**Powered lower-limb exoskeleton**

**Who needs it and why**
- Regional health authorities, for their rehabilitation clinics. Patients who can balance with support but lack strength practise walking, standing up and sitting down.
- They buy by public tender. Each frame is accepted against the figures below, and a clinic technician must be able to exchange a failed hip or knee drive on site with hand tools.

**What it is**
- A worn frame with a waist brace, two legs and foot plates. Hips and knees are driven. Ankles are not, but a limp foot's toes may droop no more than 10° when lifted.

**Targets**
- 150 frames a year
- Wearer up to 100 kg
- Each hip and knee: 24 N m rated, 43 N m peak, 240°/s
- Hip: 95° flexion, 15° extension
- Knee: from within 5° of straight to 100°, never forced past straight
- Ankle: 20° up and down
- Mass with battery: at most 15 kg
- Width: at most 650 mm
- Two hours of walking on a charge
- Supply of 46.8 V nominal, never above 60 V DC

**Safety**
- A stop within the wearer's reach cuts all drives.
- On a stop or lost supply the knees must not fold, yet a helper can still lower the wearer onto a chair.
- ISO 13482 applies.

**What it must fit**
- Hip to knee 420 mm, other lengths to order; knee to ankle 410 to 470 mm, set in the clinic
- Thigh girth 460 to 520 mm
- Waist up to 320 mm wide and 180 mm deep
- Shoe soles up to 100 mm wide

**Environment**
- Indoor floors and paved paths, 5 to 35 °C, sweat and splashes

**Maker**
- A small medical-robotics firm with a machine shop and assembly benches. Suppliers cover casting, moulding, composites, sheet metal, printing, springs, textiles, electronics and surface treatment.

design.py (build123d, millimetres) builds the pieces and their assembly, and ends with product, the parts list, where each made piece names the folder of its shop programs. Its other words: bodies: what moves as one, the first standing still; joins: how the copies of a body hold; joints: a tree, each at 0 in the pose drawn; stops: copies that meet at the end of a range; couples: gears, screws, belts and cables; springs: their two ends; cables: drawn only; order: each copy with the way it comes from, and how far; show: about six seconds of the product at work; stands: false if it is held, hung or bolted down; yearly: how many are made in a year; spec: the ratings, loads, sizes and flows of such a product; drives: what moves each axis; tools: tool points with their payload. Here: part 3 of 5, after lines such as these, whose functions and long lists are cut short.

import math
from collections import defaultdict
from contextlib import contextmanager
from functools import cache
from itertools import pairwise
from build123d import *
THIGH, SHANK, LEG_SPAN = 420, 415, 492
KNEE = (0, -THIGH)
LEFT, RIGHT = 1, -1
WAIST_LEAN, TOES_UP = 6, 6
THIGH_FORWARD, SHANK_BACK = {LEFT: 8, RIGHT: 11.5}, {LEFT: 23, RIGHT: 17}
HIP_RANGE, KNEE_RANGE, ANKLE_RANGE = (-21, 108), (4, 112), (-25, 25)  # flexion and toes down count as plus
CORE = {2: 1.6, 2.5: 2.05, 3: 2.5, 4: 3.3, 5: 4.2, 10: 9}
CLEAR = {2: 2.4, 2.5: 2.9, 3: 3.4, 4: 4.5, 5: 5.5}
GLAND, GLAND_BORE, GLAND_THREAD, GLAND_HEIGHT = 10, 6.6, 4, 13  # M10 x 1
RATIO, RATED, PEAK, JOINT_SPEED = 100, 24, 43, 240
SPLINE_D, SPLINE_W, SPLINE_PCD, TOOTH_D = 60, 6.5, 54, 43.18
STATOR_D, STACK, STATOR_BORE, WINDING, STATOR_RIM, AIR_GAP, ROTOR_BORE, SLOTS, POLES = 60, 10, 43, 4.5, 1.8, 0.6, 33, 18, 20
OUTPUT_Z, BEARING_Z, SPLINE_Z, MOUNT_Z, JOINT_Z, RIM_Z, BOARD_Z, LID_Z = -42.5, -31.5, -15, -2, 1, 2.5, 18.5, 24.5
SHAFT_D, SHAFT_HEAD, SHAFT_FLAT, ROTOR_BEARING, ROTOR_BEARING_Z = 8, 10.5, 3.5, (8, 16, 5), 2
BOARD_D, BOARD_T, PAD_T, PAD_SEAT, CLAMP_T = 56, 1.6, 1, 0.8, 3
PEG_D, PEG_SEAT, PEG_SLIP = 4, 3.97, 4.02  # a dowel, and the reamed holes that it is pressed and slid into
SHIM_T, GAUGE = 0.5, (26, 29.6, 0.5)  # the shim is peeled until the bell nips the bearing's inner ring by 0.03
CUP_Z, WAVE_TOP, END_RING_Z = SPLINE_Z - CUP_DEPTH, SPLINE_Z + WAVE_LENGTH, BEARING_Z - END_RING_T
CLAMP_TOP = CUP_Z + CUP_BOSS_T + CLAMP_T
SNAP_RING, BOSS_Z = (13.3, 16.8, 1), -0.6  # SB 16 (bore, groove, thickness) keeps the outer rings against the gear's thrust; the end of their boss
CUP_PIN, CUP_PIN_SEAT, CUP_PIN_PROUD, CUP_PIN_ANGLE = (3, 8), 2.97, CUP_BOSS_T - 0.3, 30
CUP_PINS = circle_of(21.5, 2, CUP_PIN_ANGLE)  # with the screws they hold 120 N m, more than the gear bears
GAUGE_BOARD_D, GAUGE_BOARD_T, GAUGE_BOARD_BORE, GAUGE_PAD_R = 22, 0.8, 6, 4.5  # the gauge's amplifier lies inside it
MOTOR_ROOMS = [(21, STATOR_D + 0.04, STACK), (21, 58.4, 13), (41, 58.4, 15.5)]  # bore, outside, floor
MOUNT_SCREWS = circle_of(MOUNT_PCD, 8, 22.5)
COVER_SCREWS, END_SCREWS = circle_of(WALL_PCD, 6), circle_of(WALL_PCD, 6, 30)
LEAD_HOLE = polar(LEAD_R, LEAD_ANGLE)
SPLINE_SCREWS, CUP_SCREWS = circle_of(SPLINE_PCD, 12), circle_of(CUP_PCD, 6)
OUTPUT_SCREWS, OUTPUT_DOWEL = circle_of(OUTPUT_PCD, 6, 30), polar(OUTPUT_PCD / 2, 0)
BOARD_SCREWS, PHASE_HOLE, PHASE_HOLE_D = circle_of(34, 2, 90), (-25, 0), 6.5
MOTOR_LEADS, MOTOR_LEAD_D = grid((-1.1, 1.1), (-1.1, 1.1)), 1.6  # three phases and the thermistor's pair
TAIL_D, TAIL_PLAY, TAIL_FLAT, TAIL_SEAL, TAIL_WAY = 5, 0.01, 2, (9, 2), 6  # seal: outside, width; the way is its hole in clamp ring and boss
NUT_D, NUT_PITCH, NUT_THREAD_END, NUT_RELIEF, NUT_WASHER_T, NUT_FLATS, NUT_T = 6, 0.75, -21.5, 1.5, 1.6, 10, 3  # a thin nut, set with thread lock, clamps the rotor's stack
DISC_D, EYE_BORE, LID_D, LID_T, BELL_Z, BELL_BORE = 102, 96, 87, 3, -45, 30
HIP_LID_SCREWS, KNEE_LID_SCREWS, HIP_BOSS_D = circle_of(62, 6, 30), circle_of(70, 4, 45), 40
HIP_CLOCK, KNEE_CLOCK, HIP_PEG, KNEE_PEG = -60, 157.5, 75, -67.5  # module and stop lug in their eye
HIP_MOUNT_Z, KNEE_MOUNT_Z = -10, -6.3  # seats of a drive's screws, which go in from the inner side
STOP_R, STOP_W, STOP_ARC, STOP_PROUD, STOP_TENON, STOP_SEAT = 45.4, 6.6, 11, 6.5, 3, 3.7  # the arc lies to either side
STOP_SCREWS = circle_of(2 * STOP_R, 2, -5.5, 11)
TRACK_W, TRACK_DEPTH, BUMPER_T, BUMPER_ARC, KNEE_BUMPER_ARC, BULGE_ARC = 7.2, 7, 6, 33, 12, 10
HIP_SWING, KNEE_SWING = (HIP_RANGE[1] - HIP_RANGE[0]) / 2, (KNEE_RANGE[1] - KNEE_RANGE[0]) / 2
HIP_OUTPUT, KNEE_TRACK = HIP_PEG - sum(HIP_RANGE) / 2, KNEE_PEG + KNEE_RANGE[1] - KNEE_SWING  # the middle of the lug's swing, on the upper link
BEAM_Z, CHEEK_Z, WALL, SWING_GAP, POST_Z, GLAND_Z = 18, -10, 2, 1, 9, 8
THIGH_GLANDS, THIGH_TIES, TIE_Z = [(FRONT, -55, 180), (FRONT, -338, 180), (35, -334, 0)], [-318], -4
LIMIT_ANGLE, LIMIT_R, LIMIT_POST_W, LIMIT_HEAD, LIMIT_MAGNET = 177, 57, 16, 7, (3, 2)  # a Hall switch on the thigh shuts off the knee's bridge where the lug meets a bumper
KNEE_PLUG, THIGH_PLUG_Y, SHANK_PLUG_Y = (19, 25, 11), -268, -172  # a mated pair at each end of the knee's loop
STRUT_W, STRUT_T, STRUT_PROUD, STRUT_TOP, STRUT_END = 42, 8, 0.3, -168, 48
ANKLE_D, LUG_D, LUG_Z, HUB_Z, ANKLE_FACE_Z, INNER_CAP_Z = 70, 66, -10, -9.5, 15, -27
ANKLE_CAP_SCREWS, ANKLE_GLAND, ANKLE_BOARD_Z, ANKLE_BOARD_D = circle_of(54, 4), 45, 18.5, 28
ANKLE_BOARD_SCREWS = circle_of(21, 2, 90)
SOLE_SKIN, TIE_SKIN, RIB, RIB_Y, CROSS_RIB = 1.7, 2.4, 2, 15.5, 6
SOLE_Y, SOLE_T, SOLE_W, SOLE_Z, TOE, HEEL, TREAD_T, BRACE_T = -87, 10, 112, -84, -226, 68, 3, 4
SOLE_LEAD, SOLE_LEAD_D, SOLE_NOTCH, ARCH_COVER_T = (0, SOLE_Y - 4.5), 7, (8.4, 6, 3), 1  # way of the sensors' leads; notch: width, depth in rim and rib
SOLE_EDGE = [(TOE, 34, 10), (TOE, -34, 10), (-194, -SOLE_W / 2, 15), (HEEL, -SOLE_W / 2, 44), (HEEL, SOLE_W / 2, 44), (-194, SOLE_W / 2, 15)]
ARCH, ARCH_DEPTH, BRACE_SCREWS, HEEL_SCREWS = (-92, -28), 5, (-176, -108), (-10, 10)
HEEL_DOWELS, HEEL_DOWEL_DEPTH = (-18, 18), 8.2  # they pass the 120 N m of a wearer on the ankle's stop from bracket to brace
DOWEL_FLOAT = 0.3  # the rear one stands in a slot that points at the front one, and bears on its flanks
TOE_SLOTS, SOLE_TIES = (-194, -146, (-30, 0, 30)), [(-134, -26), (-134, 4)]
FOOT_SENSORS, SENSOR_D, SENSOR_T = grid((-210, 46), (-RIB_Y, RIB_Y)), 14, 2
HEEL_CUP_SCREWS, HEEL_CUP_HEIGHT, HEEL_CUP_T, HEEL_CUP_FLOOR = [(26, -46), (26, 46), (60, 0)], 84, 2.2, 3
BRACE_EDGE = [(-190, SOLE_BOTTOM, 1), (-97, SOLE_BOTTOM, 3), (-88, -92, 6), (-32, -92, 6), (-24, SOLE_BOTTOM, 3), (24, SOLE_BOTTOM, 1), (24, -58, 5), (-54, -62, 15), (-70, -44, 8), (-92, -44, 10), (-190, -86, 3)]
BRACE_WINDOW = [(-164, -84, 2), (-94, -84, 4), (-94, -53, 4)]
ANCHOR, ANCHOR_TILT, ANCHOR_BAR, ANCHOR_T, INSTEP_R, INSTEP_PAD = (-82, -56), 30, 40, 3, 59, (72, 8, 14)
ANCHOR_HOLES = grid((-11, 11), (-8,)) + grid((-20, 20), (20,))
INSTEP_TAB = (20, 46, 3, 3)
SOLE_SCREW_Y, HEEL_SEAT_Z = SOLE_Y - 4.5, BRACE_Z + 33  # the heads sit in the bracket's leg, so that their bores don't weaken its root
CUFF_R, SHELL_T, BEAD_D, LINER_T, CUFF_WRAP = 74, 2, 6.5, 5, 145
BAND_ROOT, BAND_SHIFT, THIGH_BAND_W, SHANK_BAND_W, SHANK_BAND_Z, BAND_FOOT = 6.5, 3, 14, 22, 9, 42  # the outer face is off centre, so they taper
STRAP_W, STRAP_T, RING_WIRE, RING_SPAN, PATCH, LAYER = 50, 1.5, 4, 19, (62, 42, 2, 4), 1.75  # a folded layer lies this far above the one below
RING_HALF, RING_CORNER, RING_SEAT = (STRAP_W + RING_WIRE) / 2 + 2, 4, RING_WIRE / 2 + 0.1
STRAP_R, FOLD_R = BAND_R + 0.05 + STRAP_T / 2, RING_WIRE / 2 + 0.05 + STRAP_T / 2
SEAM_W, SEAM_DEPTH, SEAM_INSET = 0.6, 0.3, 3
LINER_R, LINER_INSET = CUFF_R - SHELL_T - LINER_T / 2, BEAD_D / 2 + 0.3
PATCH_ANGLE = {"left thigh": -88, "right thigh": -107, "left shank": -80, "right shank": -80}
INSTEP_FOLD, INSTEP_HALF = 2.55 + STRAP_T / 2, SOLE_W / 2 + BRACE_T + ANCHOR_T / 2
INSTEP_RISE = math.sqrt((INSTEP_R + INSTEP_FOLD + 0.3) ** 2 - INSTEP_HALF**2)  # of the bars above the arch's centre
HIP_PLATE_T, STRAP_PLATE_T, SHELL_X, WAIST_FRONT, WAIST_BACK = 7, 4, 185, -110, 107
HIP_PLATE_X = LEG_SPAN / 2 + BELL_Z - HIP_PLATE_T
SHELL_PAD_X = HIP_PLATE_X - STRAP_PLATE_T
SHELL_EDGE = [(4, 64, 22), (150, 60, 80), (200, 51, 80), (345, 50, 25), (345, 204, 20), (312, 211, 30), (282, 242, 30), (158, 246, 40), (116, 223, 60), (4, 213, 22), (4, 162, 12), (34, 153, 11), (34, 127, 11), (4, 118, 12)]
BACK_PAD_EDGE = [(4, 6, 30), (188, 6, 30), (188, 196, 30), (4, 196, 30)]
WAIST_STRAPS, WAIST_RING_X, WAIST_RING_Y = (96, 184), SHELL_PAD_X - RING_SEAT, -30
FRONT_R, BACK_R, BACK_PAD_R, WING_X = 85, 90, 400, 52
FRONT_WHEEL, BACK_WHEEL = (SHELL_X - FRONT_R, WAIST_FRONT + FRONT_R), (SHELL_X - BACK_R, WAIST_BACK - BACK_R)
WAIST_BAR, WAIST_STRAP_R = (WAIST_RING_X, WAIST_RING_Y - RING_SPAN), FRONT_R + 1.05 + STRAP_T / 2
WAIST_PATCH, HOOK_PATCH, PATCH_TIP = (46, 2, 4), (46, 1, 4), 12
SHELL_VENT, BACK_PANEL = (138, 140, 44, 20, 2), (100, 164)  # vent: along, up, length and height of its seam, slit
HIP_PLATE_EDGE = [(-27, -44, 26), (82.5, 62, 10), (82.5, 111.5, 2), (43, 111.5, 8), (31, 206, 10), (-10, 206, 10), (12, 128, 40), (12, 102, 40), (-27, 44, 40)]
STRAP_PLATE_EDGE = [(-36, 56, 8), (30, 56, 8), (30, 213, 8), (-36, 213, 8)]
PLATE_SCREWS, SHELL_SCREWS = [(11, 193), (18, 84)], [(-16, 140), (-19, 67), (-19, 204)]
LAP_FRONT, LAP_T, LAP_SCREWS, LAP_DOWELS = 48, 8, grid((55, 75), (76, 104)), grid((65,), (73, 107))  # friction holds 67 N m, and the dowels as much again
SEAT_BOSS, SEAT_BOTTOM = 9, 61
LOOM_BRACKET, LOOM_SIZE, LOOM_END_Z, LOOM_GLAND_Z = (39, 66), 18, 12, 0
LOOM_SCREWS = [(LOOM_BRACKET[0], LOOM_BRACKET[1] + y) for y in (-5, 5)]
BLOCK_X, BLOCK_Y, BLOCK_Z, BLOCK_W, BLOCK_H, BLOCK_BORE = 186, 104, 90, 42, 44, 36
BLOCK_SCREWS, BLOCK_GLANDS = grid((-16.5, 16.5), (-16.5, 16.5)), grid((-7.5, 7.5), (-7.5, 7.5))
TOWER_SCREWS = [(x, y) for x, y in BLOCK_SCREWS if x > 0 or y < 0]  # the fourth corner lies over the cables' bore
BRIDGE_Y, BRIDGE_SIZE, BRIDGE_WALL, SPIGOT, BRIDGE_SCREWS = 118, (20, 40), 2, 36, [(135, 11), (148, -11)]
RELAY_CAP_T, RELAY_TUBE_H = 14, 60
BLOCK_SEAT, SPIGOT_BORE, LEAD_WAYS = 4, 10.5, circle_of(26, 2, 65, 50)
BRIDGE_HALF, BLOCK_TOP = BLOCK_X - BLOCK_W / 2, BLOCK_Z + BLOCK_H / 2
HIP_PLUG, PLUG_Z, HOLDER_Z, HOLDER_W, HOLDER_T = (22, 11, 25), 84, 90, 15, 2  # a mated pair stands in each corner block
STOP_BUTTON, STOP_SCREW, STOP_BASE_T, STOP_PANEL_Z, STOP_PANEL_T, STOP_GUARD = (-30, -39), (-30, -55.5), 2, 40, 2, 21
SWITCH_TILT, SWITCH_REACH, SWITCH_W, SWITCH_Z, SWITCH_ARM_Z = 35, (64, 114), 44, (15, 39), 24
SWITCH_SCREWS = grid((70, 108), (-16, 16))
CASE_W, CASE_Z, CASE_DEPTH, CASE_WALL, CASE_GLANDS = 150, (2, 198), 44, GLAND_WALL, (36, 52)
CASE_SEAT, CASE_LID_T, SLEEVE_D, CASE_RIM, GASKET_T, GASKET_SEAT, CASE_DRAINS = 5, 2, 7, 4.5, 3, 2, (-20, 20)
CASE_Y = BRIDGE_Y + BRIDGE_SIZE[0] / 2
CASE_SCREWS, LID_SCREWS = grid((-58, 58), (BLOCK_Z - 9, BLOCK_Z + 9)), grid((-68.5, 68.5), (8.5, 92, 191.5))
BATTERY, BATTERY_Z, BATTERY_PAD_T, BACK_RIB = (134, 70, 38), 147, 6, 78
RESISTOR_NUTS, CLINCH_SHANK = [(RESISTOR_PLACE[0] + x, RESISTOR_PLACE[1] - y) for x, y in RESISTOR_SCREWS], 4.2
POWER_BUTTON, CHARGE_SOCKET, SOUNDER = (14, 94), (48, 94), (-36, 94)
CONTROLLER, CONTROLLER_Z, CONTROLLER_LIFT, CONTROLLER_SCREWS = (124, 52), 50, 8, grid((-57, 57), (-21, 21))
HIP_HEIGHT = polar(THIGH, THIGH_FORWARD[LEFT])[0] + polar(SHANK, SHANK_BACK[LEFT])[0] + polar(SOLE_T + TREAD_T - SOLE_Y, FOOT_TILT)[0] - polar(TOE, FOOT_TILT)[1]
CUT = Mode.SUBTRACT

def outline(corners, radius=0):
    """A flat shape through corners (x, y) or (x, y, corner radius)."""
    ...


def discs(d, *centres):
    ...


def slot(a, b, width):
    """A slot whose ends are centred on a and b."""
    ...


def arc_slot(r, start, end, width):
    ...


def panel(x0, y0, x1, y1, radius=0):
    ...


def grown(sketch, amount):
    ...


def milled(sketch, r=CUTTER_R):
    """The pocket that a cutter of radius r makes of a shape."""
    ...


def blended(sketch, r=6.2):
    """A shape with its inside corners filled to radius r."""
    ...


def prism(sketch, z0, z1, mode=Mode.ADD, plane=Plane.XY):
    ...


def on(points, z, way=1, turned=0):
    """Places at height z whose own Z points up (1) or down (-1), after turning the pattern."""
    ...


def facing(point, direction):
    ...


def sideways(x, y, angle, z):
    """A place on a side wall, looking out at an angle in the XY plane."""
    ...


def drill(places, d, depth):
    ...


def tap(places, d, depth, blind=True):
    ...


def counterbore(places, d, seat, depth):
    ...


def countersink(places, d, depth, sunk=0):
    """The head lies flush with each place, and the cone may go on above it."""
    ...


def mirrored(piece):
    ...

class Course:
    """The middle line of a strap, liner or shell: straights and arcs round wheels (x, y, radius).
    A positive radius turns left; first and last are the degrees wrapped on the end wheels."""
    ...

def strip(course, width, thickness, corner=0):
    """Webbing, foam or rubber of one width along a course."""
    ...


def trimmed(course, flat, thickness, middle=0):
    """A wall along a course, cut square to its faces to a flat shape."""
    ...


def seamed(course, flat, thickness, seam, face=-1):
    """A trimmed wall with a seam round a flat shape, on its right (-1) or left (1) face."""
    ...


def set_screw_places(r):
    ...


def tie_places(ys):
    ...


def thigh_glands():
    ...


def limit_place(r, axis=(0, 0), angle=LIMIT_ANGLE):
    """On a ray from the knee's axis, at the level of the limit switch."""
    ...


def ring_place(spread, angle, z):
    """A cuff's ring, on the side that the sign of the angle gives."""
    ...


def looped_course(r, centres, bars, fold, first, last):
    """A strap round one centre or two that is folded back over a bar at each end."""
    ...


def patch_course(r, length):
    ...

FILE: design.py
def make_ankle_board():
    with BuildPart() as board:
        prism(discs(ANKLE_BOARD_D), 0, BOARD_T)
        drill(on(ANKLE_BOARD_SCREWS, BOARD_T), 2.4, BOARD_T)
    return board.part


def sole_side_holes(xs):
    return [sideways(x, side * SOLE_W / 2, side * 90, SOLE_SCREW_Y - SOLE_Y) for side in (1, -1) for x in xs]


def make_foot_plate():
    """X to the rear, Z up from its top face."""
    bosses = [slot((x, side * (SOLE_W / 2 - 10)), (x, side * SOLE_W), 9) for x in (*BRACE_SCREWS, *HEEL_SCREWS) for side in (1, -1)]
    bosses += [slot((x, y), (x, 1.5 * y), 9) if y else panel(x - 9, -RIB_Y, HEEL, RIB_Y) for x, y in HEEL_CUP_SCREWS]
    bosses += [panel(x - CROSS_RIB / 2, -SOLE_W, x + CROSS_RIB / 2, SOLE_W) for x in HEEL_SCREWS]  # cross ribs lead the root's screws through the heel
    room = grown(outline(SOLE_EDGE), -3) - [panel(TOE, y - RIB / 2, HEEL, y + RIB / 2) for y in (-RIB_Y, RIB_Y)] - bosses - discs(SENSOR_D + 4, *FOOT_SENSORS)
    with BuildPart() as plate:
        prism(outline(SOLE_EDGE), -SOLE_T, 0)
        chamfer(plate.edges().group_by(Axis.Z)[-1], 1)
        prism(milled(room), -SOLE_T, -TIE_SKIN, CUT)  # ribbed underside
        prism(milled(room - panel(SOLE_TIES[0][0] - 6, -SOLE_W, SOLE_TIES[0][0] + 6, SOLE_W)), -TIE_SKIN, -SOLE_SKIN, CUT)
        prism(panel(ARCH[0], -SOLE_W, ARCH[1], SOLE_W), -SOLE_T, ARCH_DEPTH - SOLE_T, CUT)
        prism(discs(SENSOR_D + 6, *FOOT_SENSORS), -SOLE_T, SENSOR_T - SOLE_T, CUT)
        notch_w, in_rim, in_rib = SOLE_NOTCH
        prism(panel(-notch_w / 2, -SOLE_W, notch_w / 2, SOLE_W), -SOLE_T, in_rib - SOLE_T, CUT)
        prism(panel(-notch_w / 2, -SOLE_W, notch_w / 2, SOLE_W) - panel(-notch_w, -2 * RIB_Y, notch_w, 2 * RIB_Y), -SOLE_T, in_rim - SOLE_T, CUT)
        prism(panel(2 * HEEL_SCREWS[0], -notch_w / 2, 2 * HEEL_SCREWS[1], notch_w / 2), -SOLE_T, in_rib - SOLE_T, CUT)
        for y in TOE_SLOTS[2]:
            prism(slot((TOE_SLOTS[0], y), (TOE_SLOTS[1], y), 8.4), -SOLE_SKIN, 0, CUT)
        countersink(on(SOLE_TIES, 0), 3, TIE_SKIN)
        tap(on(HEEL_CUP_SCREWS, 0), 4, SOLE_T, blind=False)
        tap(sole_side_holes(BRACE_SCREWS), 4, 9)
        tap(sole_side_holes(HEEL_SCREWS), 5, 15, blind=False)
    return plate.part


def make_arch_cover():
    with BuildPart() as cover:  # it closes the sensors' leads in between the ribs
        prism(panel(ARCH[0] + 0.3, -RIB_Y - RIB, ARCH[1] - 0.3, RIB_Y + RIB, 1), 0, ARCH_COVER_T)
    return cover.part


def tread(x0, x1):
    with BuildPart() as rubber:
        prism(outline(SOLE_EDGE) & panel(x0, -SOLE_W, x1, SOLE_W), 0, TREAD_T)
    return rubber.part


def make_toe_tread():
    return tread(TOE - 1, ARCH[0])


def make_heel_tread():
    return tread(ARCH[1], HEEL + 1)


def dowel_slot(side=LEFT):
    return slot(*[(side * HEEL_DOWELS[1] + end, SOLE_SCREW_Y) for end in (-DOWEL_FLOAT, DOWEL_FLOAT)], PEG_SLIP)


@cache
def make_side_brace_left():
    """Its outer face looks along +Z."""
    with BuildPart() as brace:
        prism(outline(BRACE_EDGE) - outline(BRACE_WINDOW), 0, BRACE_T)
        countersink(on([(x, SOLE_SCREW_Y) for x in BRACE_SCREWS], BRACE_T), 4, BRACE_T)
        drill(on([(x, SOLE_SCREW_Y) for x in HEEL_SCREWS], BRACE_T), CLEAR[5], BRACE_T)
        drill(on([(HEEL_DOWELS[0], SOLE_SCREW_Y)], BRACE_T), PEG_SLIP, BRACE_T)
        prism(dowel_slot(), 0, BRACE_T, CUT)
        drill(on([SOLE_LEAD], BRACE_T), SOLE_LEAD_D, BRACE_T)
        tap(on([ANCHOR], BRACE_T), 4, BRACE_T, blind=False)
    return brace.part


def make_side_brace_right():
    return mirrored(make_side_brace_left())


def make_heel_cup():
    plan = outline(SOLE_EDGE) & panel(-10, -SOLE_W, HEEL + 1, SOLE_W)
    side = outline([(-10, 0), (HEEL + 10, 0), (HEEL + 10, HEEL_CUP_HEIGHT + 2), (22, HEEL_CUP_HEIGHT - 4, 22), (8, 40, 25), (-10, 30, 4)])
    with BuildPart() as cup:
        prism(plan, 0, HEEL_CUP_HEIGHT + 5)
        prism(grown(outline(SOLE_EDGE), -HEEL_CUP_T), HEEL_CUP_FLOOR, HEEL_CUP_HEIGHT + 5, CUT)
        prism(grown(outline(SOLE_EDGE), -17), 0, HEEL_CUP_FLOOR, CUT)
        prism(side, -SOLE_W, SOLE_W, Mode.INTERSECT, Plane.XZ)
        countersink(on(HEEL_CUP_SCREWS, HEEL_CUP_FLOOR), 4, HEEL_CUP_FLOOR)
    return cup.part


def make_strap_anchor():
    half = STRAP_W / 2 + 5
    with BuildPart() as anchor:
        prism(outline([(-16, -14, 5), (16, -14, 5), (half, ANCHOR_BAR - 22, 8), (half, ANCHOR_BAR + 2, 3), (-half, ANCHOR_BAR + 2, 3), (-half, ANCHOR_BAR - 22, 8)]), 0, ANCHOR_T)
        prism(panel(-STRAP_W / 2 - 1, ANCHOR_BAR - 7, STRAP_W / 2 + 1, ANCHOR_BAR - 2, 1), 0, ANCHOR_T, CUT)
        drill(on([(0, 0)], ANCHOR_T), CLEAR[4], ANCHOR_T)
        drill(on(ANCHOR_HOLES, ANCHOR_T), 3.5, ANCHOR_T)
    return anchor.part

def instep_strap_course():
    return looped_course(INSTEP_R, [(0, 0)], [(INSTEP_HALF, INSTEP_RISE), (-INSTEP_HALF, INSTEP_RISE)], INSTEP_FOLD, 36, 12)


def make_instep_strap():
    return strip(instep_strap_course(), STRAP_W, STRAP_T)


def instep_pad_course():
    return patch_course(INSTEP_R - (STRAP_T + INSTEP_PAD[1]) / 2, 116)


def make_instep_pad():
    return strip(instep_pad_course(), *INSTEP_PAD)


def instep_tab_course():
    return patch_course(INSTEP_R + LAYER + (STRAP_T + INSTEP_TAB[2]) / 2, INSTEP_TAB[0])


def make_instep_tab():
    return strip(instep_tab_course(), *INSTEP_TAB[1:])


# ---------------------------------------------------------------- waist


def shell_course(inward=SHELL_T / 2):
    return Course([(WING_X, WAIST_FRONT + inward, 0), (*FRONT_WHEEL, FRONT_R - inward), (*BACK_WHEEL, BACK_R - inward)], last=89)


def waist_shell_flat():
    """Bosses of the seat stand in its holes."""
    course = shell_course()
    side = sum(length for length, _ in course.steps[:2]) - FRONT_WHEEL[1]
    return course, outline(SHELL_EDGE) - discs(SEAT_BOSS + 0.6, *[(side + y, z) for y, z in SHELL_SCREWS])


def shell_vent():
    """Its slit, and the seam round it."""
    s, z, length, height, slit = SHELL_VENT
    return slot((s - length / 2 + 6, z), (s + length / 2 - 6, z), slit), slot((s - (length - height) / 2, z), (s + (length - height) / 2, z), height)


@cache
def make_waist_shell_left():
    (course, flat), (slit, seam) = waist_shell_flat(), shell_vent()
    with BuildPart() as shell:
        add(seamed(course, flat, SHELL_T, seam))
        add(trimmed(course, slit, 2 * SHELL_T), mode=CUT)
    return shell.part


def make_waist_shell_right():
    return mirrored(make_waist_shell_left())


@cache
def make_waist_seat_left():
    """It is bonded to the shell and carries the strap plate."""
    plan = (outline(STRAP_PLATE_EDGE) + panel(2, 200, 30, 236, 3)) & panel(-50, SEAT_BOTTOM, 50, 250)
    with BuildPart() as seat:
        prism(plan - panel(-9, 92, 25, 185, 6), SHELL_X - SHELL_T, SHELL_PAD_X, plane=Plane.YZ)
        prism(shell_course(5).band(10), 0, 250, CUT)
        prism(discs(SEAT_BOSS, *SHELL_SCREWS), SHELL_X - SHELL_T, SHELL_PAD_X, plane=Plane.YZ)
        for z in WAIST_STRAPS:  # the rings lie in these grooves, under the plate
            ring = panel(WAIST_RING_Y - 2 * RING_SPAN, z - RING_HALF, WAIST_RING_Y, z + RING_HALF, RING_CORNER)
            prism(grown(ring, RING_SEAT) - grown(ring, -RING_SEAT), WAIST_RING_X - RING_SEAT, SHELL_PAD_X, CUT, Plane.YZ)
        drill([sideways(SHELL_PAD_X, y, 0, z) for y, z in SHELL_SCREWS], 5, 7)  # for heat-set inserts
        drill([sideways(SHELL_PAD_X, y, 0, z) for y, z in PLATE_SCREWS], 6, 2)
    return seat.part


def make_waist_seat_right():
    return mirrored(make_waist_seat_left())


def waist_liner_flat():
    course = shell_course(SHELL_T + LINER_T / 2)
    shrink = course.length / shell_course().length
    return course, grown(outline([(s * shrink, z, r * 0.9) for s, z, r in SHELL_EDGE]), -LINER_INSET - 1.5)


@cache
def make_waist_liner_left():
    return trimmed(*waist_liner_flat(), LINER_T)


def make_waist_liner_right():
    return mirrored(make_waist_liner_left())


def back_course(inward=SHELL_T / 2):
    half = math.degrees(96 / BACK_PAD_R)
    return Course([(0, WAIST_BACK - 1.5 - BACK_PAD_R, BACK_PAD_R - inward)], half - 90, half + 90)


def back_pad_flat():
    return back_course(), outline(BACK_PAD_EDGE)


def make_back_pad():
    return trimmed(*back_pad_flat(), SHELL_T)


def make_back_pad_foot():
    """Drawn for the left, from the height of the bridge's middle. Its rib backs the pad and bears on the case."""
    x, bridge, centre = CASE_SCREWS[-1][0], BRIDGE_Y - BRIDGE_SIZE[0] / 2, (0, WAIST_BACK - 1.5 - BACK_PAD_R)
    plan = panel(x - 9, WAIST_BACK - 12, x + 12, CASE_Y) - discs(2 * BACK_PAD_R, centre)
    with BuildPart() as foot:
        prism(plan, -18, 18)
        prism(plan - (panel(0, 0, x + 9, 2 * CASE_Y) - discs(2 * BACK_PAD_R + 5, centre)), -BACK_RIB, BACK_RIB)
        prism(panel(0, bridge, 2 * x, 2 * CASE_Y), -BRIDGE_SIZE[1] / 2 - 0.3, BRIDGE_SIZE[1] / 2 + 0.3, CUT)
        drill([sideways(x, bridge, 90, z - BLOCK_Z) for _, z in CASE_SCREWS[-2:]], 5, 9)
    return foot.part


def back_liner_flat():
    course = back_course(SHELL_T + LINER_T / 2)
    return course, grown(outline([(s * course.length / back_course().length, z, r) for s, z, r in BACK_PAD_EDGE]), -LINER_INSET - 0.3)


def back_liner_seam():
    (width, height), middle = BACK_PANEL, back_liner_flat()[1].center()
    return panel(middle.X - width / 2, middle.Y - height / 2, middle.X + width / 2, middle.Y + height / 2, 20)


def make_back_liner():
    return seamed(*back_liner_flat(), LINER_T, back_liner_seam(), 1)


def across(wheel):
    return -wheel[0], wheel[1]


def upper_strap_course():
    """From its sewn loop at the left ring, through the right ring and back to its tab."""
    over = WAIST_STRAP_R + LAYER
    return Course([(*FRONT_WHEEL, over), (*WAIST_BAR, FOLD_R), (*FRONT_WHEEL, -WAIST_STRAP_R), (*across(FRONT_WHEEL), -WAIST_STRAP_R), (*across(WAIST_BAR), FOLD_R),
                   (*across(FRONT_WHEEL), over), (*FRONT_WHEEL, over)], 3, 36)


def lower_strap_course():
    """From its sewn loop at the right ring to the hook patch on the left shell, to which it clings."""
    return Course([(*across(FRONT_WHEEL), -WAIST_STRAP_R - LAYER), (*across(WAIST_BAR), -FOLD_R), (*across(FRONT_WHEEL), WAIST_STRAP_R), (*FRONT_WHEEL, WAIST_STRAP_R)], 25, 30)


def strap_stub_course():
    return Course([(*FRONT_WHEEL, WAIST_STRAP_R + LAYER), (*WAIST_BAR, FOLD_R), (*FRONT_WHEEL, -WAIST_STRAP_R)], 2, 4)


def make_upper_strap():
    return strip(upper_strap_course(), STRAP_W, STRAP_T)


def make_lower_strap():
    return strip(lower_strap_course(), STRAP_W, STRAP_T)


def make_strap_stub():
    return strip(strap_stub_course(), STRAP_W, STRAP_T)


def wing_course(r, start, wrap):
    """Along the left shell's front, from x = start and some degrees round its corner."""
    return Course([(start, FRONT_WHEEL[1] - r, 0), (*FRONT_WHEEL, r)], last=wrap)


def waist_patch_flat():
    """Course, blank, thickness and seam; the end that is pulled is pointed."""
    width, thickness, corner = WAIST_PATCH
    course = wing_course(WAIST_STRAP_R + LAYER + (STRAP_T + thickness) / 2, 79, 43.5)
    end, half = course.length - 2, width / 2
    flat = outline([(2, -half), (end - PATCH_TIP, -half), (end, PATCH_TIP - half), (end, half - PATCH_TIP), (end - PATCH_TIP, half), (2, half)], corner)
    return course, flat, thickness, grown(flat, -SEAM_INSET)


def hook_patch_course():
    return wing_course(FRONT_R + HOOK_PATCH[1] / 2, 70, 38)


def make_waist_patch():
    return seamed(*waist_patch_flat())


def make_hook_patch():
    return strip(hook_patch_course(), *HOOK_PATCH)


@cache
def make_hip_plate_left():
    inner = BELL_Z - HIP_PLATE_T
    with BuildPart() as plate:
        prism(blended(outline(HIP_PLATE_EDGE) + discs(54)), inner, BELL_Z)
        prism(slot((14, 172), (26, 142), 17), inner, BELL_Z, CUT)
        prism(outline([(-18, 32), (30, 22), (56, 47), (8, 70)], 6.2), inner + 3, BELL_Z, CUT)  # behind the bell
        prism(outline([(18, 94), (34, 80), (46, 80), (46, 106), (38, 108), (35, 130), (17, 130)], 4.2), inner, BELL_Z - 2.5, CUT)  # behind the shell
        countersink(on(OUTPUT_SCREWS, inner, -1, HIP_OUTPUT), 4, HIP_PLATE_T)
        drill(on([OUTPUT_DOWEL], BELL_Z, turned=HIP_OUTPUT), PEG_D + 0.05, 6)
        counterbore(on([(0, 0)], inner, -1), 5, 2, HIP_PLATE_T)  # the torque gauge's lead leaves here
        countersink(on(PLATE_SCREWS, BELL_Z), 4, HIP_PLATE_T)
        countersink(on(LAP_SCREWS, BELL_Z), 5, HIP_PLATE_T)
        drill(on(LAP_DOWELS, BELL_Z), PEG_SLIP, HIP_PLATE_T)
        countersink(on(LOOM_SCREWS, inner, -1), 4, HIP_PLATE_T)
    return plate.part


def make_hip_plate_right():
    return mirrored(make_hip_plate_left())


def make_strap_plate():
    """Either face may look outward."""
    with BuildPart() as plate:
        prism(outline(STRAP_PLATE_EDGE) - panel(-9, 92, 25, 185, 6), 0, STRAP_PLATE_T)
        drill(on(SHELL_SCREWS, STRAP_PLATE_T), CLEAR[4], STRAP_PLATE_T)
        tap(on(PLATE_SCREWS, STRAP_PLATE_T), 4, STRAP_PLATE_T, blind=False)
    return plate.part


def loom_gland():
    return sideways(-LOOM_SIZE / 2, 0, 180, LOOM_GLAND_Z)


def make_loom_bracket():
    half = LOOM_SIZE / 2
    screws = [(x - LOOM_BRACKET[0], y - LOOM_BRACKET[1]) for x, y in LOOM_SCREWS]
    with BuildPart() as bracket:
        prism(panel(-half, -half, half, half, 2), BELL_Z, LOOM_END_Z)
        drill([sideways(0, half, 90, z) for z in (-13, -26)], 11.5, LOOM_SIZE)
        tap([loom_gland()], GLAND, 6, blind=False)
        drill([loom_gland()], CORE[GLAND], LOOM_SIZE)
        tap(on(screws, BELL_Z, -1), 4, 9)
        tap(on(screws, LOOM_END_Z), 3, 6)
    return bracket.part


def block_glands():
    """Four below, two on the outer face."""
    below = on([(BLOCK_X + x, BLOCK_Y + y) for x, y in BLOCK_GLANDS], BLOCK_Z - BLOCK_H / 2, -1)
    return below + [sideways(BLOCK_X + BLOCK_W / 2, BLOCK_Y, 0, BLOCK_Z + z) for z in (-9, 12)]


def sensor_lead_hole():
    return sideways(BLOCK_X - 9, BLOCK_Y - BLOCK_W / 2, -90, BLOCK_Z)


def bridge_screws(side):
    return [sideways(side * x, CASE_Y, 90, BLOCK_Z + z) for x, z in BRIDGE_SCREWS]


def corner_block(glands, through):
    x0, x1, y0 = BLOCK_X - BLOCK_W / 2, BLOCK_X + BLOCK_W / 2, BLOCK_Y - BLOCK_W / 2
    z0, z1 = BLOCK_Z - BLOCK_H / 2, BLOCK_Z + BLOCK_H / 2
    deep, high = (size / 2 - BRIDGE_WALL - 0.15 for size in BRIDGE_SIZE)
    lap = HIP_PLATE_X - LAP_T
    with BuildPart() as block:
        prism(outline([(x0, y0, 2), (lap, y0, 4.2), (lap, LAP_FRONT, 1), (HIP_PLATE_X, LAP_FRONT), (HIP_PLATE_X, y0), (x1, y0, 2), (x1, CASE_Y, 2), (x0, CASE_Y)]), z0, z1)
        prism(panel(x0 - SPIGOT, BRIDGE_Y - deep, x0, BRIDGE_Y + deep), BLOCK_Z - high, BLOCK_Z + high)  # slides in the bridge
        drill(on([(BLOCK_X, BLOCK_Y)], z1), BLOCK_BORE, BLOCK_H - 4)
        drill([sideways(x0 - SPIGOT, BRIDGE_Y - 1, 180, BLOCK_Z)], SPIGOT_BORE, SPIGOT + 19)
        corners = [(BLOCK_X + x, BLOCK_Y + y) for x, y in (TOWER_SCREWS if through else BLOCK_SCREWS)]
        if through:
            counterbore(on(corners, z0, -1), 3, BLOCK_SEAT, BLOCK_H)
        else:
            tap(on(corners, z1), 3, 8)
        tap(glands, GLAND, 6, blind=False)
        tap([sideways(HIP_PLATE_X, y, 0, z) for y, z in LAP_SCREWS], 5, LAP_T, blind=False)
        drill([sideways(HIP_PLATE_X, y, 0, z) for y, z in LAP_DOWELS], PEG_SEAT, LAP_T)
        tap([place * Pos(0, 0, -BRIDGE_WALL) for place in bridge_screws(1)], 5, 2 * deep + 0.2, blind=False)
        drill([sensor_lead_hole()], 6, 8)
    return block.part


def make_corner_block_left():
    return corner_block(block_glands(), True)


def make_corner_block_right():
    return mirrored(corner_block(block_glands()[:5], False))


def make_rear_bridge():
    deep, high = (size / 2 for size in BRIDGE_SIZE)
    with BuildPart() as bridge:
        prism(panel(BRIDGE_Y - deep, BLOCK_Z - high, BRIDGE_Y + deep, BLOCK_Z + high), -BRIDGE_HALF, BRIDGE_HALF, plane=Plane.YZ)
        prism(panel(BRIDGE_Y - deep + BRIDGE_WALL, BLOCK_Z - high + BRIDGE_WALL, BRIDGE_Y + deep - BRIDGE_WALL, BLOCK_Z + high - BRIDGE_WALL), -BRIDGE_HALF, BRIDGE_HALF, CUT, Plane.YZ)
        for side in (LEFT, RIGHT):
            for wider in (0, 10):  # the second holes set the hips 20 wider
                drill([Pos(side * wider, 0, 0) * place for place in bridge_screws(side)], CLEAR[5], BRIDGE_WALL)
        drill([sideways(x, CASE_Y, 90, z) for x, z in CASE_SCREWS], SLEEVE_D + 0.2, 2 * deep)
        drill([sideways(0, CASE_Y, 90, BLOCK_Z)], 22, BRIDGE_WALL)
    return bridge.part


def square_plan(corner):
    half = BLOCK_W / 2
    return outline([(sx * x, sy * y) for sx, sy, order in ((1, 1, 1), (-1, 1, -1), (-1, -1, 1), (1, -1, -1)) for x, y in [(half, half - corner), (half - corner, half)][::order]])


def relay_cap(ways):
    with BuildPart() as cap:
        prism(square_plan(3), 0, RELAY_CAP_T)
        drill(on([(0, 0)], 0, -1), BLOCK_BORE, RELAY_CAP_T - 2)
        if ways:
            drill(on(ways, RELAY_CAP_T), 7, 2)
            drill(on(TOWER_SCREWS, RELAY_CAP_T), CLEAR[3], RELAY_CAP_T)
        else:
            counterbore(on(BLOCK_SCREWS, RELAY_CAP_T), 3, BLOCK_SEAT, RELAY_CAP_T)
    return cap.part


def make_block_cap():
    return relay_cap([])


def make_relay_base():
    return relay_cap(LEAD_WAYS)


def make_relay_housing():
    middle = RELAY_TUBE_H / 2
    with BuildPart() as housing:
        prism(square_plan(3.5), 0, RELAY_TUBE_H)
        drill(on([(0, 0)], RELAY_TUBE_H), BLOCK_BORE, RELAY_TUBE_H)
        prism(discs(BLOCK_BORE + 1) - discs(7, *LEAD_WAYS), middle - 1, middle + 1)  # shelf for the relays
        prism(panel(-9, -BLOCK_W, 12, 0.8 - BLOCK_W / 2), 12, RELAY_TUBE_H - 8, CUT)
        drill(on(BLOCK_SCREWS, RELAY_TUBE_H) + on(TOWER_SCREWS, 0, -1), 4, 7.5)  # for heat-set inserts
    return housing.part


def make_plug_holder():
    width, depth, _ = HIP_PLUG
    with BuildPart() as holder:
        prism((discs(BLOCK_BORE - 0.1) & panel(-BLOCK_W, -HOLDER_W / 2, BLOCK_W, HOLDER_W / 2)) - panel(-width / 2 - 0.05, -depth / 2 - 0.05, width / 2 + 0.05, depth / 2 + 0.05, 1), 0, HOLDER_T)
    return holder.part


def stop_housing_plan():
    """From the middle of the right corner block."""
    return square_plan(3) + slot((0, 0), STOP_BUTTON, BLOCK_W - 1) + discs(BLOCK_W, STOP_BUTTON)


def make_stop_base():
    with BuildPart() as base:
        prism(stop_housing_plan() - discs(BLOCK_BORE), 0, STOP_BASE_T)
        drill(on([*BLOCK_SCREWS, STOP_SCREW], STOP_BASE_T), CLEAR[3], STOP_BASE_T)
    return base.part


def make_stop_housing():
    """A guard stands round the rear and the outer side of the button's head."""
    turret, room = discs(BLOCK_W, STOP_BUTTON), discs(BLOCK_W - 5, STOP_BUTTON)
    with BuildPart() as housing:
        prism(stop_housing_plan(), STOP_BASE_T, RELAY_CAP_T)
        prism(turret, STOP_BASE_T, STOP_PANEL_Z)
        prism(Pos(*STOP_BUTTON) * arc_slot(BLOCK_W / 2 - 1.5, 25, 200, 2.4), STOP_PANEL_Z, STOP_PANEL_Z + STOP_GUARD)
        prism(discs(BLOCK_BORE) + slot((0, 0), STOP_BUTTON, 32) - discs(9, *BLOCK_SCREWS), STOP_BASE_T, RELAY_CAP_T - WALL, CUT)
        prism(room, STOP_BASE_T, STOP_PANEL_Z - STOP_PANEL_T, CUT)
        prism(discs(7.5, STOP_SCREW), STOP_BASE_T, RELAY_CAP_T)
        drill(on([STOP_BUTTON], STOP_PANEL_Z), 16.2, STOP_PANEL_T)  # 16 mm panel button
        counterbore(on(BLOCK_SCREWS, RELAY_CAP_T), 3, BLOCK_SEAT, RELAY_CAP_T)
        drill(on([STOP_SCREW], STOP_BASE_T, -1), 4, 6.5)  # for a heat-set insert
    return housing.part


def switch_plan():
    near, far = SWITCH_REACH
    return outline([(near, -SWITCH_W / 2, 3), (far, -SWITCH_W / 2, 7), (far, SWITCH_W / 2, 7), (near, SWITCH_W / 2, 3)])


def switch_pocket():
    """A cross that leaves a screw boss in each corner."""
    near, far = SWITCH_REACH
    return panel(near + WALL, -12, far - WALL, 12, 4.2) + panel(near + 10, WALL - SWITCH_W / 2, far - 10, SWITCH_W / 2 - GLAND_THREAD, 4.2)


def switch_gland():
    return sideways(SWITCH_REACH[1] - 17, SWITCH_W / 2, 90, sum(SWITCH_Z) / 2 - 1.5)


def make_switch_box():
    """Drawn along +X from the hip's axis."""
    (near, far), (back, face) = SWITCH_REACH, SWITCH_Z
    with BuildPart() as box:
        prism(switch_plan(), back, face)
        chamfer(box.edges().group_by(Axis.Z)[-1], 2)
        prism(outline([(40, -SWITCH_W / 2 - 3), (near + 6, -SWITCH_W / 2), (near + 6, SWITCH_W / 2), (40, SWITCH_W / 2 + 3)]) - discs(DISC_D + 2 * SWING_GAP), back, SWITCH_ARM_Z)
        prism(switch_pocket(), back, face - 2.5, CUT)
        tap(on(SWITCH_SCREWS, back, -1), 3, 7)
        tap([switch_gland()], GLAND, 5, blind=False)
        drill([sideways(near, 0, 180, (SWITCH_ARM_Z + face) / 2 - 1)], 4, 4)  # for the paddle's lead
    return box.part


def switch_back_screws():
    return [tuple(Vector(*point).rotate(Axis.Z, -SWITCH_TILT))[:2] for point in LOOM_SCREWS]


def make_switch_back():
    near, far = SWITCH_REACH
    with BuildPart() as back:
        prism(outline([(near - 6, -SWITCH_W / 2, 3), (far, -SWITCH_W / 2, 7), (far, SWITCH_W / 2, 7), (near + 24, SWITCH_W / 2, 3), (near + 16, 43, 5), (near - 6, 43, 5)]), 0, SWITCH_Z[0] - LOOM_END_Z)
        drill(on(SWITCH_SCREWS + switch_back_screws(), SWITCH_Z[0] - LOOM_END_Z), CLEAR[3], 3)
    return back.part


def case_plan():
    return panel(-CASE_W / 2, CASE_Z[0], CASE_W / 2, CASE_Z[1], 7)


def case_rim():
    return case_plan() - grown(case_plan(), -CASE_RIM) + discs(11, *LID_SCREWS)


def case_glands():
    return [sideways(side * x, CASE_Z[0], -90, 17) for side in (1, -1) for x in CASE_GLANDS]


def make_rear_case():
    """X across, Y up, Z to the rear."""
    (long, high, _), seat = BATTERY, CASE_DEPTH - GASKET_SEAT
    standoffs = [(x, y + CONTROLLER_Z) for x, y in CONTROLLER_SCREWS]
    with BuildPart() as case:
        prism(case_plan(), 0, seat)
        prism(grown(case_plan(), -CASE_WALL), CASE_WALL, seat, CUT)
        prism(case_rim(), seat - 2, seat)
        prism(discs(9, *LID_SCREWS), 0, seat)
        prism(discs(6.4, *LID_SCREWS), seat, CASE_DEPTH)  # the lid bears on these, and squeezes its gasket of closed-cell foam by a third
        drill([sideways(x, CASE_Z[0], -90, CASE_DEPTH - 8) for x in CASE_DRAINS], 2, CASE_WALL)
        prism(discs(8, *standoffs), 0, CONTROLLER_LIFT)
        cradle = [panel(-long / 2 - gap, BATTERY_Z - high / 2 - gap, long / 2 + gap, BATTERY_Z + high / 2 + gap) for gap in (2, 0.3)]
        prism(cradle[0] - cradle[1], 0, 16)
        drill(case_glands(), GLAND + 0.4, CASE_WALL)
        prism(discs(10, *CASE_SCREWS), 0, CASE_SEAT)
        drill(on(CASE_SCREWS, CASE_SEAT), CLEAR[4], CASE_SEAT)
        drill(on([(0, BLOCK_Z)], CASE_WALL), 22, CASE_WALL)
        drill(on(LID_SCREWS, CASE_DEPTH) + on(standoffs, CONTROLLER_LIFT), 4, 6.5)  # for heat-set inserts
    return case.part


def make_case_gasket():
    with BuildPart() as gasket:
        prism(case_rim() - discs(6.6, *LID_SCREWS), 0, GASKET_T)
    return gasket.part


def make_case_lid():
    """It is the braking resistor's heat sink."""
    with BuildPart() as lid:
        prism(case_plan(), 0, CASE_LID_T)
        drill(on(LID_SCREWS, CASE_LID_T), CLEAR[3], CASE_LID_T)
        drill(on(RESISTOR_NUTS, CASE_LID_T), CLINCH_SHANK, CASE_LID_T)
        drill(on([POWER_BUTTON, SOUNDER], CASE_LID_T), 12.2, CASE_LID_T)  # 12 mm panel button and sounder
        drill(on([CHARGE_SOCKET], CASE_LID_T), 10.2, CASE_LID_T)  # M8 panel socket
    return lid.part


def make_battery_pad():
    with BuildPart() as pad:  # it presses the battery into its cradle
        prism(panel(-55, -22, 55, 22, 5), 0, BATTERY_PAD_T)
    return pad.part


def make_controller_board():
    long, high = CONTROLLER
    with BuildPart() as board:
        prism(panel(-long / 2, -high / 2, long / 2, high / 2), 0, BOARD_T)
        drill(on(CONTROLLER_SCREWS, BOARD_T), 3.2, BOARD_T)
    return board.part


# ---------------------------------------------------------------- assembly

places, bodies = defaultdict(list), defaultdict(list)
joins, order, joints, couples, drives, stops, springs, cables, tools = ([] for _ in range(9))
open_steps, on_body = [order], ["waist"]
SIDES = {LEFT: "left", RIGHT: "right"}
WAIST = Pos(0, 0, HIP_HEIGHT) * Rot(WAIST_LEAN, 0, 0)
UP, DOWN = (0, 0, 1), (0, 0, -1)


def point(frame, *xyz):
    return [round(v, 3) for v in (frame * Pos(*xyz)).position]


def way(frame, direction):
    return [round(v, 5) for v in (frame * Pos(*direction)).position - frame.position]


def copy_of(name, place, body=None):
    places[name].append(place)
    copy = f"{name}-{len(places[name])}"
    bodies[body or on_body[0]].append(copy)
    return copy


def step(copies, frame, direction=UP, travel=80):
    open_steps[-1].append({"put": copies, "from": way(frame, direction), "travel": travel})


def put(name, place, direction=UP, travel=80, body=None, **held):
    """One copy, brought in from a direction, or by a list of moves, in its own frame; held: press=copy, glue=copy and the like."""
    copy = copy_of(name, place, body)
    if isinstance(direction, str):
        open_steps[-1].append({"put": [copy], "in_place": direction})
    elif isinstance(direction, list):
        open_steps[-1].append({"put": [copy], "path": [way(place, move) for move in direction]})
    else:
        step([copy], place, direction, travel)
    joins.extend([other, copy, how] for how, others in held.items() for other in ([others] if isinstance(others, str) else others))
    return copy


def screws(kind, d, length, frame, seats, body=None, depth=30):
    copies = [copy_of(f"{kind} screw M{d}x{length}", frame * seat, body) for seat in seats]
    step(copies, frame * seats[0], UP, length + depth)
    return copies


@contextmanager
def group(name, frame, direction=UP, travel=120):
    """What is built aside, then brought in as one."""
    steps = []
    open_steps.append(steps)
    yield
    open_steps.pop()
    order.append({"group": name, "steps": steps})
    step(["@" + name], frame, direction, travel)


def clocked(angle, side):
    return Rot(0, 0, angle if side == LEFT else 180 - angle)


def handed(seats, side):
    """Places of a left piece, as they lie on its mirror image."""
    return seats if side == LEFT else [facing((-p.position.X, p.position.Y, p.position.Z), (-p.z_axis.direction.X, p.z_axis.direction.Y, p.z_axis.direction.Z)) for p in seats]


def standing(origin, x_dir, z_dir):
    return Plane(origin, x_dir=x_dir, z_dir=z_dir).location


def leg_frames(side):
    """Of the hip plate, the thigh, the shank and the foot."""
    base = standing((side * LEG_SPAN / 2, 0, HIP_HEIGHT), (0, side, 0), (side, 0, 0))
    thigh = base * Rot(0, 0, -side * THIGH_FORWARD[side])
    shank = thigh * Pos(*KNEE) * Rot(0, 0, side * (THIGH_FORWARD[side] + SHANK_BACK[side]))
    return base * Rot(0, 0, side * WAIST_LEAN), thigh, shank, shank * Pos(0, -SHANK, -STRUT_PROUD) * Rot(0, 0, -side * TOES_UP)


def glands(frame, seats):
    for seat in seats:
        put("Cable gland", frame * seat, travel=25)


def tie_mounts(frame, seats, wall=WALL):
    for seat in seats:
        mount = frame * seat * Pos(0, 0, -wall)
        put("Tie mount", mount, DOWN, 8)
        screws("Sunk", 3, 6, frame, [seat])


def cable(d, colour, *runs):
    """Runs are (body, frame, side, points); a point is (x, y, z) or (x, y, z, direction)."""
    through = []
    for body, frame, side, points in runs:
        for x, y, z, *heading in points:
            through.append([body, point(frame, side * x, y, z), *[way(frame, (side * h[0], h[1], h[2])) for h in heading]])
    cables.append({"d": d, "finish": f"{colour} rubber", "through": through})

def fit_drive(label, upper, lower, module, output, seat_z, screw_length, braked=None):
    """A drive module is closed and run in on the bench, then goes into the eye of the lower link; its output turns with the upper one.
    braked: how the rotor of a drive with a brake stands."""
    rotor_body, spin = f"{label} rotor", braked or module
    with group(f"{label} drive", module):
        put("Drive housing", module)
        put("O-ring", module * Pos(0, 0, -2), "opened")  # it is folded into its groove
        with group(f"{label} output", module, DOWN):
            flange = put("Output flange", output, body=upper)
            rings = [copy_of("Output bearing inner ring", output * Pos(0, 0, BEARING_Z), upper), copy_of("Output bearing outer ring", module * Pos(0, 0, BEARING_Z))]
            step(rings, module, DOWN)
            sleeve = put("Seal sleeve", output, DOWN, body=upper, glue=flange)
            put("Bearing shim", output * Pos(0, 0, OUTPUT_Z + 1), DOWN, body=upper)
            for pin, spot in zip(("Cup pin", "Diamond pin"), CUP_PINS):
                put(pin, output * Pos(*spot, CUP_Z + CUP_PIN_PROUD - CUP_PIN[1]) * Rot(0, 0, CUP_PIN_ANGLE), body=upper, press=flange)
            put("Torque gauge", output * Pos(0, 0, OUTPUT_Z - GAUGE[2]), DOWN, body=upper, glue=flange)
            put("Gauge board", output * Location((0, 0, OUTPUT_Z), (180, 0, 0)), body=upper, glue=flange)
            put("Dowel", output * Pos(*OUTPUT_DOWEL, OUTPUT_Z - 7), DOWN, body=upper, press=flange)
            flexspline = put("Flexspline", output * Pos(0, 0, SPLINE_Z), body=upper)
            clamp = put("Knee clamp ring" if braked else "Clamp ring", output, body=upper)
            if braked:
                put("Tail seal", output * Pos(0, 0, CLAMP_TOP - TAIL_SEAL[1]), body=upper, press=clamp)  # keeps the grease from the brake
            screws("Cap", 5, 12, output, on(CUP_SCREWS, CLAMP_TOP), upper)  # their friction alone holds 85 N m
        end_ring = put("End ring", module, DOWN)
        screws("Button", 3, 10, module, on(END_SCREWS, END_RING_Z, -1))
        put("Lip seal", module * Pos(0, 0, END_RING_Z), DOWN, press=end_ring)
        put("Encoder ring", output * Pos(0, 0, END_RING_Z - 3.5), DOWN, body=upper, glue=sleeve)
        put("Encoder head", module * Location((33.6, 0, END_RING_Z), (180, 0, 0)), glue=end_ring)
        put("Circular spline", module * Pos(0, 0, SPLINE_Z))
        screws("Cap", 3, 12, module, on(SPLINE_SCREWS, SPLINE_Z + SPLINE_W))
        with group(f"{label} motor", module):
            cover = put("Rear cover", module)
            stator = [copy_of("Stator stack", module), copy_of("Stator windings", module)]
            step(stator, module, DOWN)
            joins.append([stator[0], cover, "glue"])
            for k in (1, 0):
                seat = module * Pos(0, 0, ROTOR_BEARING_Z + k * ROTOR_BEARING[2])
                rings = [copy_of("Rotor bearing inner ring", seat, rotor_body), copy_of("Rotor bearing outer ring", seat)]
                step(rings, module, DOWN)
                joins.append([rings[1], cover, "press"])
            put("Snap ring", module * Pos(0, 0, ROTOR_BEARING_Z - SNAP_RING[2]), DOWN, snap=cover)
            shaft = put("Knee rotor shaft" if braked else "Rotor shaft", spin, travel=100, body=rotor_body)
            put("Encoder magnet", module * Pos(0, 0, 13), body=rotor_body, glue=shaft)
            put("Shim", module * Pos(0, 0, ROTOR_BEARING_Z - 0.5), DOWN, body=rotor_body)
            with group(f"{label} magnets", module, DOWN):
                hub = put("Rotor hub", module, body=rotor_body)
                rotor = put("Rotor", module, body=rotor_body, glue=hub)
            joins.append([hub, shaft, "glue"])
            generator = put("Wave generator", spin * Pos(0, 0, SPLINE_Z), DOWN, body=rotor_body)
            if braked:
                put("Nut washer", spin * Pos(0, 0, SPLINE_Z - NUT_WASHER_T), DOWN, body=rotor_body)
                put("Shaft nut", spin * Pos(0, 0, SPLINE_Z - NUT_WASHER_T - NUT_T), DOWN, body=rotor_body)
            else:
                put("Shaft washer", module * Pos(0, 0, SPLINE_Z - 1), DOWN, body=rotor_body)
                screws("Button", 4, 8, module, on([(0, 0)], SPLINE_Z - 1, -1), rotor_body)
            for seat in set_screw_places(SHAFT_FLAT + 5):
                put("Set screw", spin * Pos(0, 0, SPLINE_Z) * seat, travel=35, body=rotor_body)
            put("Lead seal", module * Pos(*PHASE_HOLE, MOTOR_ROOMS[-1][-1]), glue=cover)  # keeps the grease from the board
            put("Thermal pad", module * Pos(0, 0, BOARD_Z - PAD_SEAT))
            put("Driver board", module * Pos(0, 0, BOARD_Z))
            screws("Cap", 2.5, 6, module, on(BOARD_SCREWS, BOARD_Z + BOARD_T))
        screws("Cap", 3, 10, module, on(COVER_SCREWS, JOINT_Z + 3))
        put("Slot grommet", module, travel=20, glue=cover)
    screws("Cap", 3, screw_length, module, on(MOUNT_SCREWS, seat_z, -1))
    joints.append({"name": rotor_body, "type": "hinge", "on": lower, "moves": rotor_body, "at": point(module, 0, 0, 0), "axis": [1, 0, 0]})
    couples.append({"follows": rotor_body, "drive": label, "ratio": RATIO if "knee" in label else -RATIO, "between": [generator, flexspline], "unit": True})
    drives.append({"joint": label, "by": [stator[0], rotor], "rated": RATED, "peak": PEAK, "speed": JOINT_SPEED, "brake": bool(braked)})
    for (x, y), colour, end in zip(MOTOR_LEADS, ("grey", "yellow", "yellow", "yellow"), ((-19.5, -13), (-19.5, 4), (-19.5, -4), (-19.5, 0))):
        cable(MOTOR_LEAD_D, colour, (lower, module, 1, [(PHASE_HOLE[0] + x, y, STACK + WINDING, UP), (PHASE_HOLE[0] + x, y, 18, UP), (end[0] - 2.5, end[1], 22.5, (1, 0, 0)), (*end, 22.5, (1, 0, 0))]))
    cable(0.8, "grey", (upper, output, 1, [(GAUGE[0] / 2 + 0.5, 0, OUTPUT_Z - 0.9, AHEAD), (8, 0, OUTPUT_Z - 1.3, AHEAD), (GAUGE_PAD_R, 0, OUTPUT_Z - 1.2, AHEAD)]))
    cable(1.2, "grey", (lower, module, 1, [(35.5, 5, -38.6, (0.3, 1, 0)), (*LEAD_HOLE, -35, UP), (*LEAD_HOLE, 5, UP), (36.5, -3.6, 16, UP), (31, -4, 22, (-1, 0, 0)), (24, -8, 22.5, (-0.5, -1, 0)), (19, -12.4, 22, (-1, 0, 0))]))


def fit_bumpers(frame, side, swing, z, host, body, name="Stop bumper"):
    """Returns them in the order of a left leg's angles."""
    ends = [frame * Rot(0, 0, -swing - STOP_ARC) * Location((0, 0, z + BUMPER_T), (180, 0, 0)), frame * Rot(0, 0, swing + STOP_ARC) * Pos(0, 0, z)]
    return [put(name, end, direction, 30, body, glue=host) for end, direction in zip(ends, (DOWN, UP))][::side]


def fit_stop_lug(frame, face_z):
    lug = put("Stop lug", frame * Pos(0, 0, face_z - STOP_PROUD), DOWN, 30)
    screws("Cap", 2.5, 10, frame, on(STOP_SCREWS, face_z - STOP_PROUD + STOP_SEAT, -1))
    return lug


def fit_cuff(label, side, cuff, link, spread, bands, straps, ring_angle):
    """Shell, bands, saddle, rings, straps and patch; the strap's long end lies in front."""
    shell = put(f"{link} cuff", cuff)
    put(f"{link} binding", cuff, "wound", glue=shell)  # pushed on along the rim
    for z in bands:
        put(f"{link} band", cuff * Pos(0, 0, z), (1, 0, 0), 100, glue=shell)
    saddle = put(f"{link} saddle", cuff, (1, 0, 0), 60, glue=shell)
    for z in straps:
        level = cuff * Pos(0, 0, z) * Rot(90 - 90 * side, 0, 0)
        rings = [put("Strap ring", level * ring_place(spread, angle, 0), [(-9.6, 0, 0), (0, -20, 0)], snap=saddle) for angle in (ring_angle, -ring_angle)]
        strap = put(f"{link} strap", level, "threaded", tie=rings)  # folded back through its rings: one end is sewn, the other holds by hook and loop
        if z >= 0:
            put("Cuff patch", level * Pos(BAND_SHIFT, -spread) * Rot(0, 0, PATCH_ANGLE[label]), (1, 0, 0), 30, sew=strap)
    return shell


def fit_thigh(side):
    """Returns the bumpers of the knee."""
    name, (hip, thigh, _, _) = SIDES[side], leg_frames(side)
    on_body[0] = body = f"{name} thigh"
    module, output = thigh * clocked(HIP_CLOCK, side), hip * clocked(HIP_OUTPUT, side)
    with group(body, thigh):
        beam = put(f"Thigh beam {name}", thigh)
        lug = fit_stop_lug(thigh * clocked(HIP_PEG, side), -BEAM_Z)
        knee_bumpers = fit_bumpers(thigh * Pos(*KNEE) * clocked(KNEE_TRACK, side), side, KNEE_SWING, HUB_Z - TRACK_DEPTH, beam, body, "Knee bumper")
        tie_mounts(thigh, handed(tie_places(THIGH_TIES), side))
        glands(thigh, handed(thigh_glands(), side))
        put("Limit switch", thigh * handed([limit_place(LIMIT_R, KNEE)], side)[0], travel=25)
        put("Knee plug", thigh * Pos(0, THIGH_PLUG_Y, WALL - BEAM_Z), glue=beam)
        fit_drive(f"{name} hip", "waist", body, module, output, HIP_MOUNT_Z, 12)
        put("Hip lid", module)
        screws("Sunk", 3, 8, module, on(HIP_LID_SCREWS, LID_Z + LID_T))
        with group(f"{name} hip bell", output, DOWN):
            bumpers = fit_bumpers(output, side, HIP_SWING, -BEAM_Z - TRACK_DEPTH, put("Hip bell", output, body="waist"), "waist")
    screws("Sunk", 4, 14, output, on(OUTPUT_SCREWS, BELL_Z - HIP_PLATE_T, -1), "waist")
    flexion = THIGH_FORWARD[side] + WAIST_LEAN
    joints.insert(0, {"name": f"{name} hip", "type": "hinge", "on": "waist", "moves": body, "at": point(thigh, 0, 0, 0), "axis": [-1, 0, 0], "range": [end - flexion for end in HIP_RANGE]})
    stops.extend({"joint": f"{name} hip", "at": end - flexion, "between": [lug, bumper]} for end, bumper in zip(HIP_RANGE, bumpers[::-1]))
    return knee_bumpers
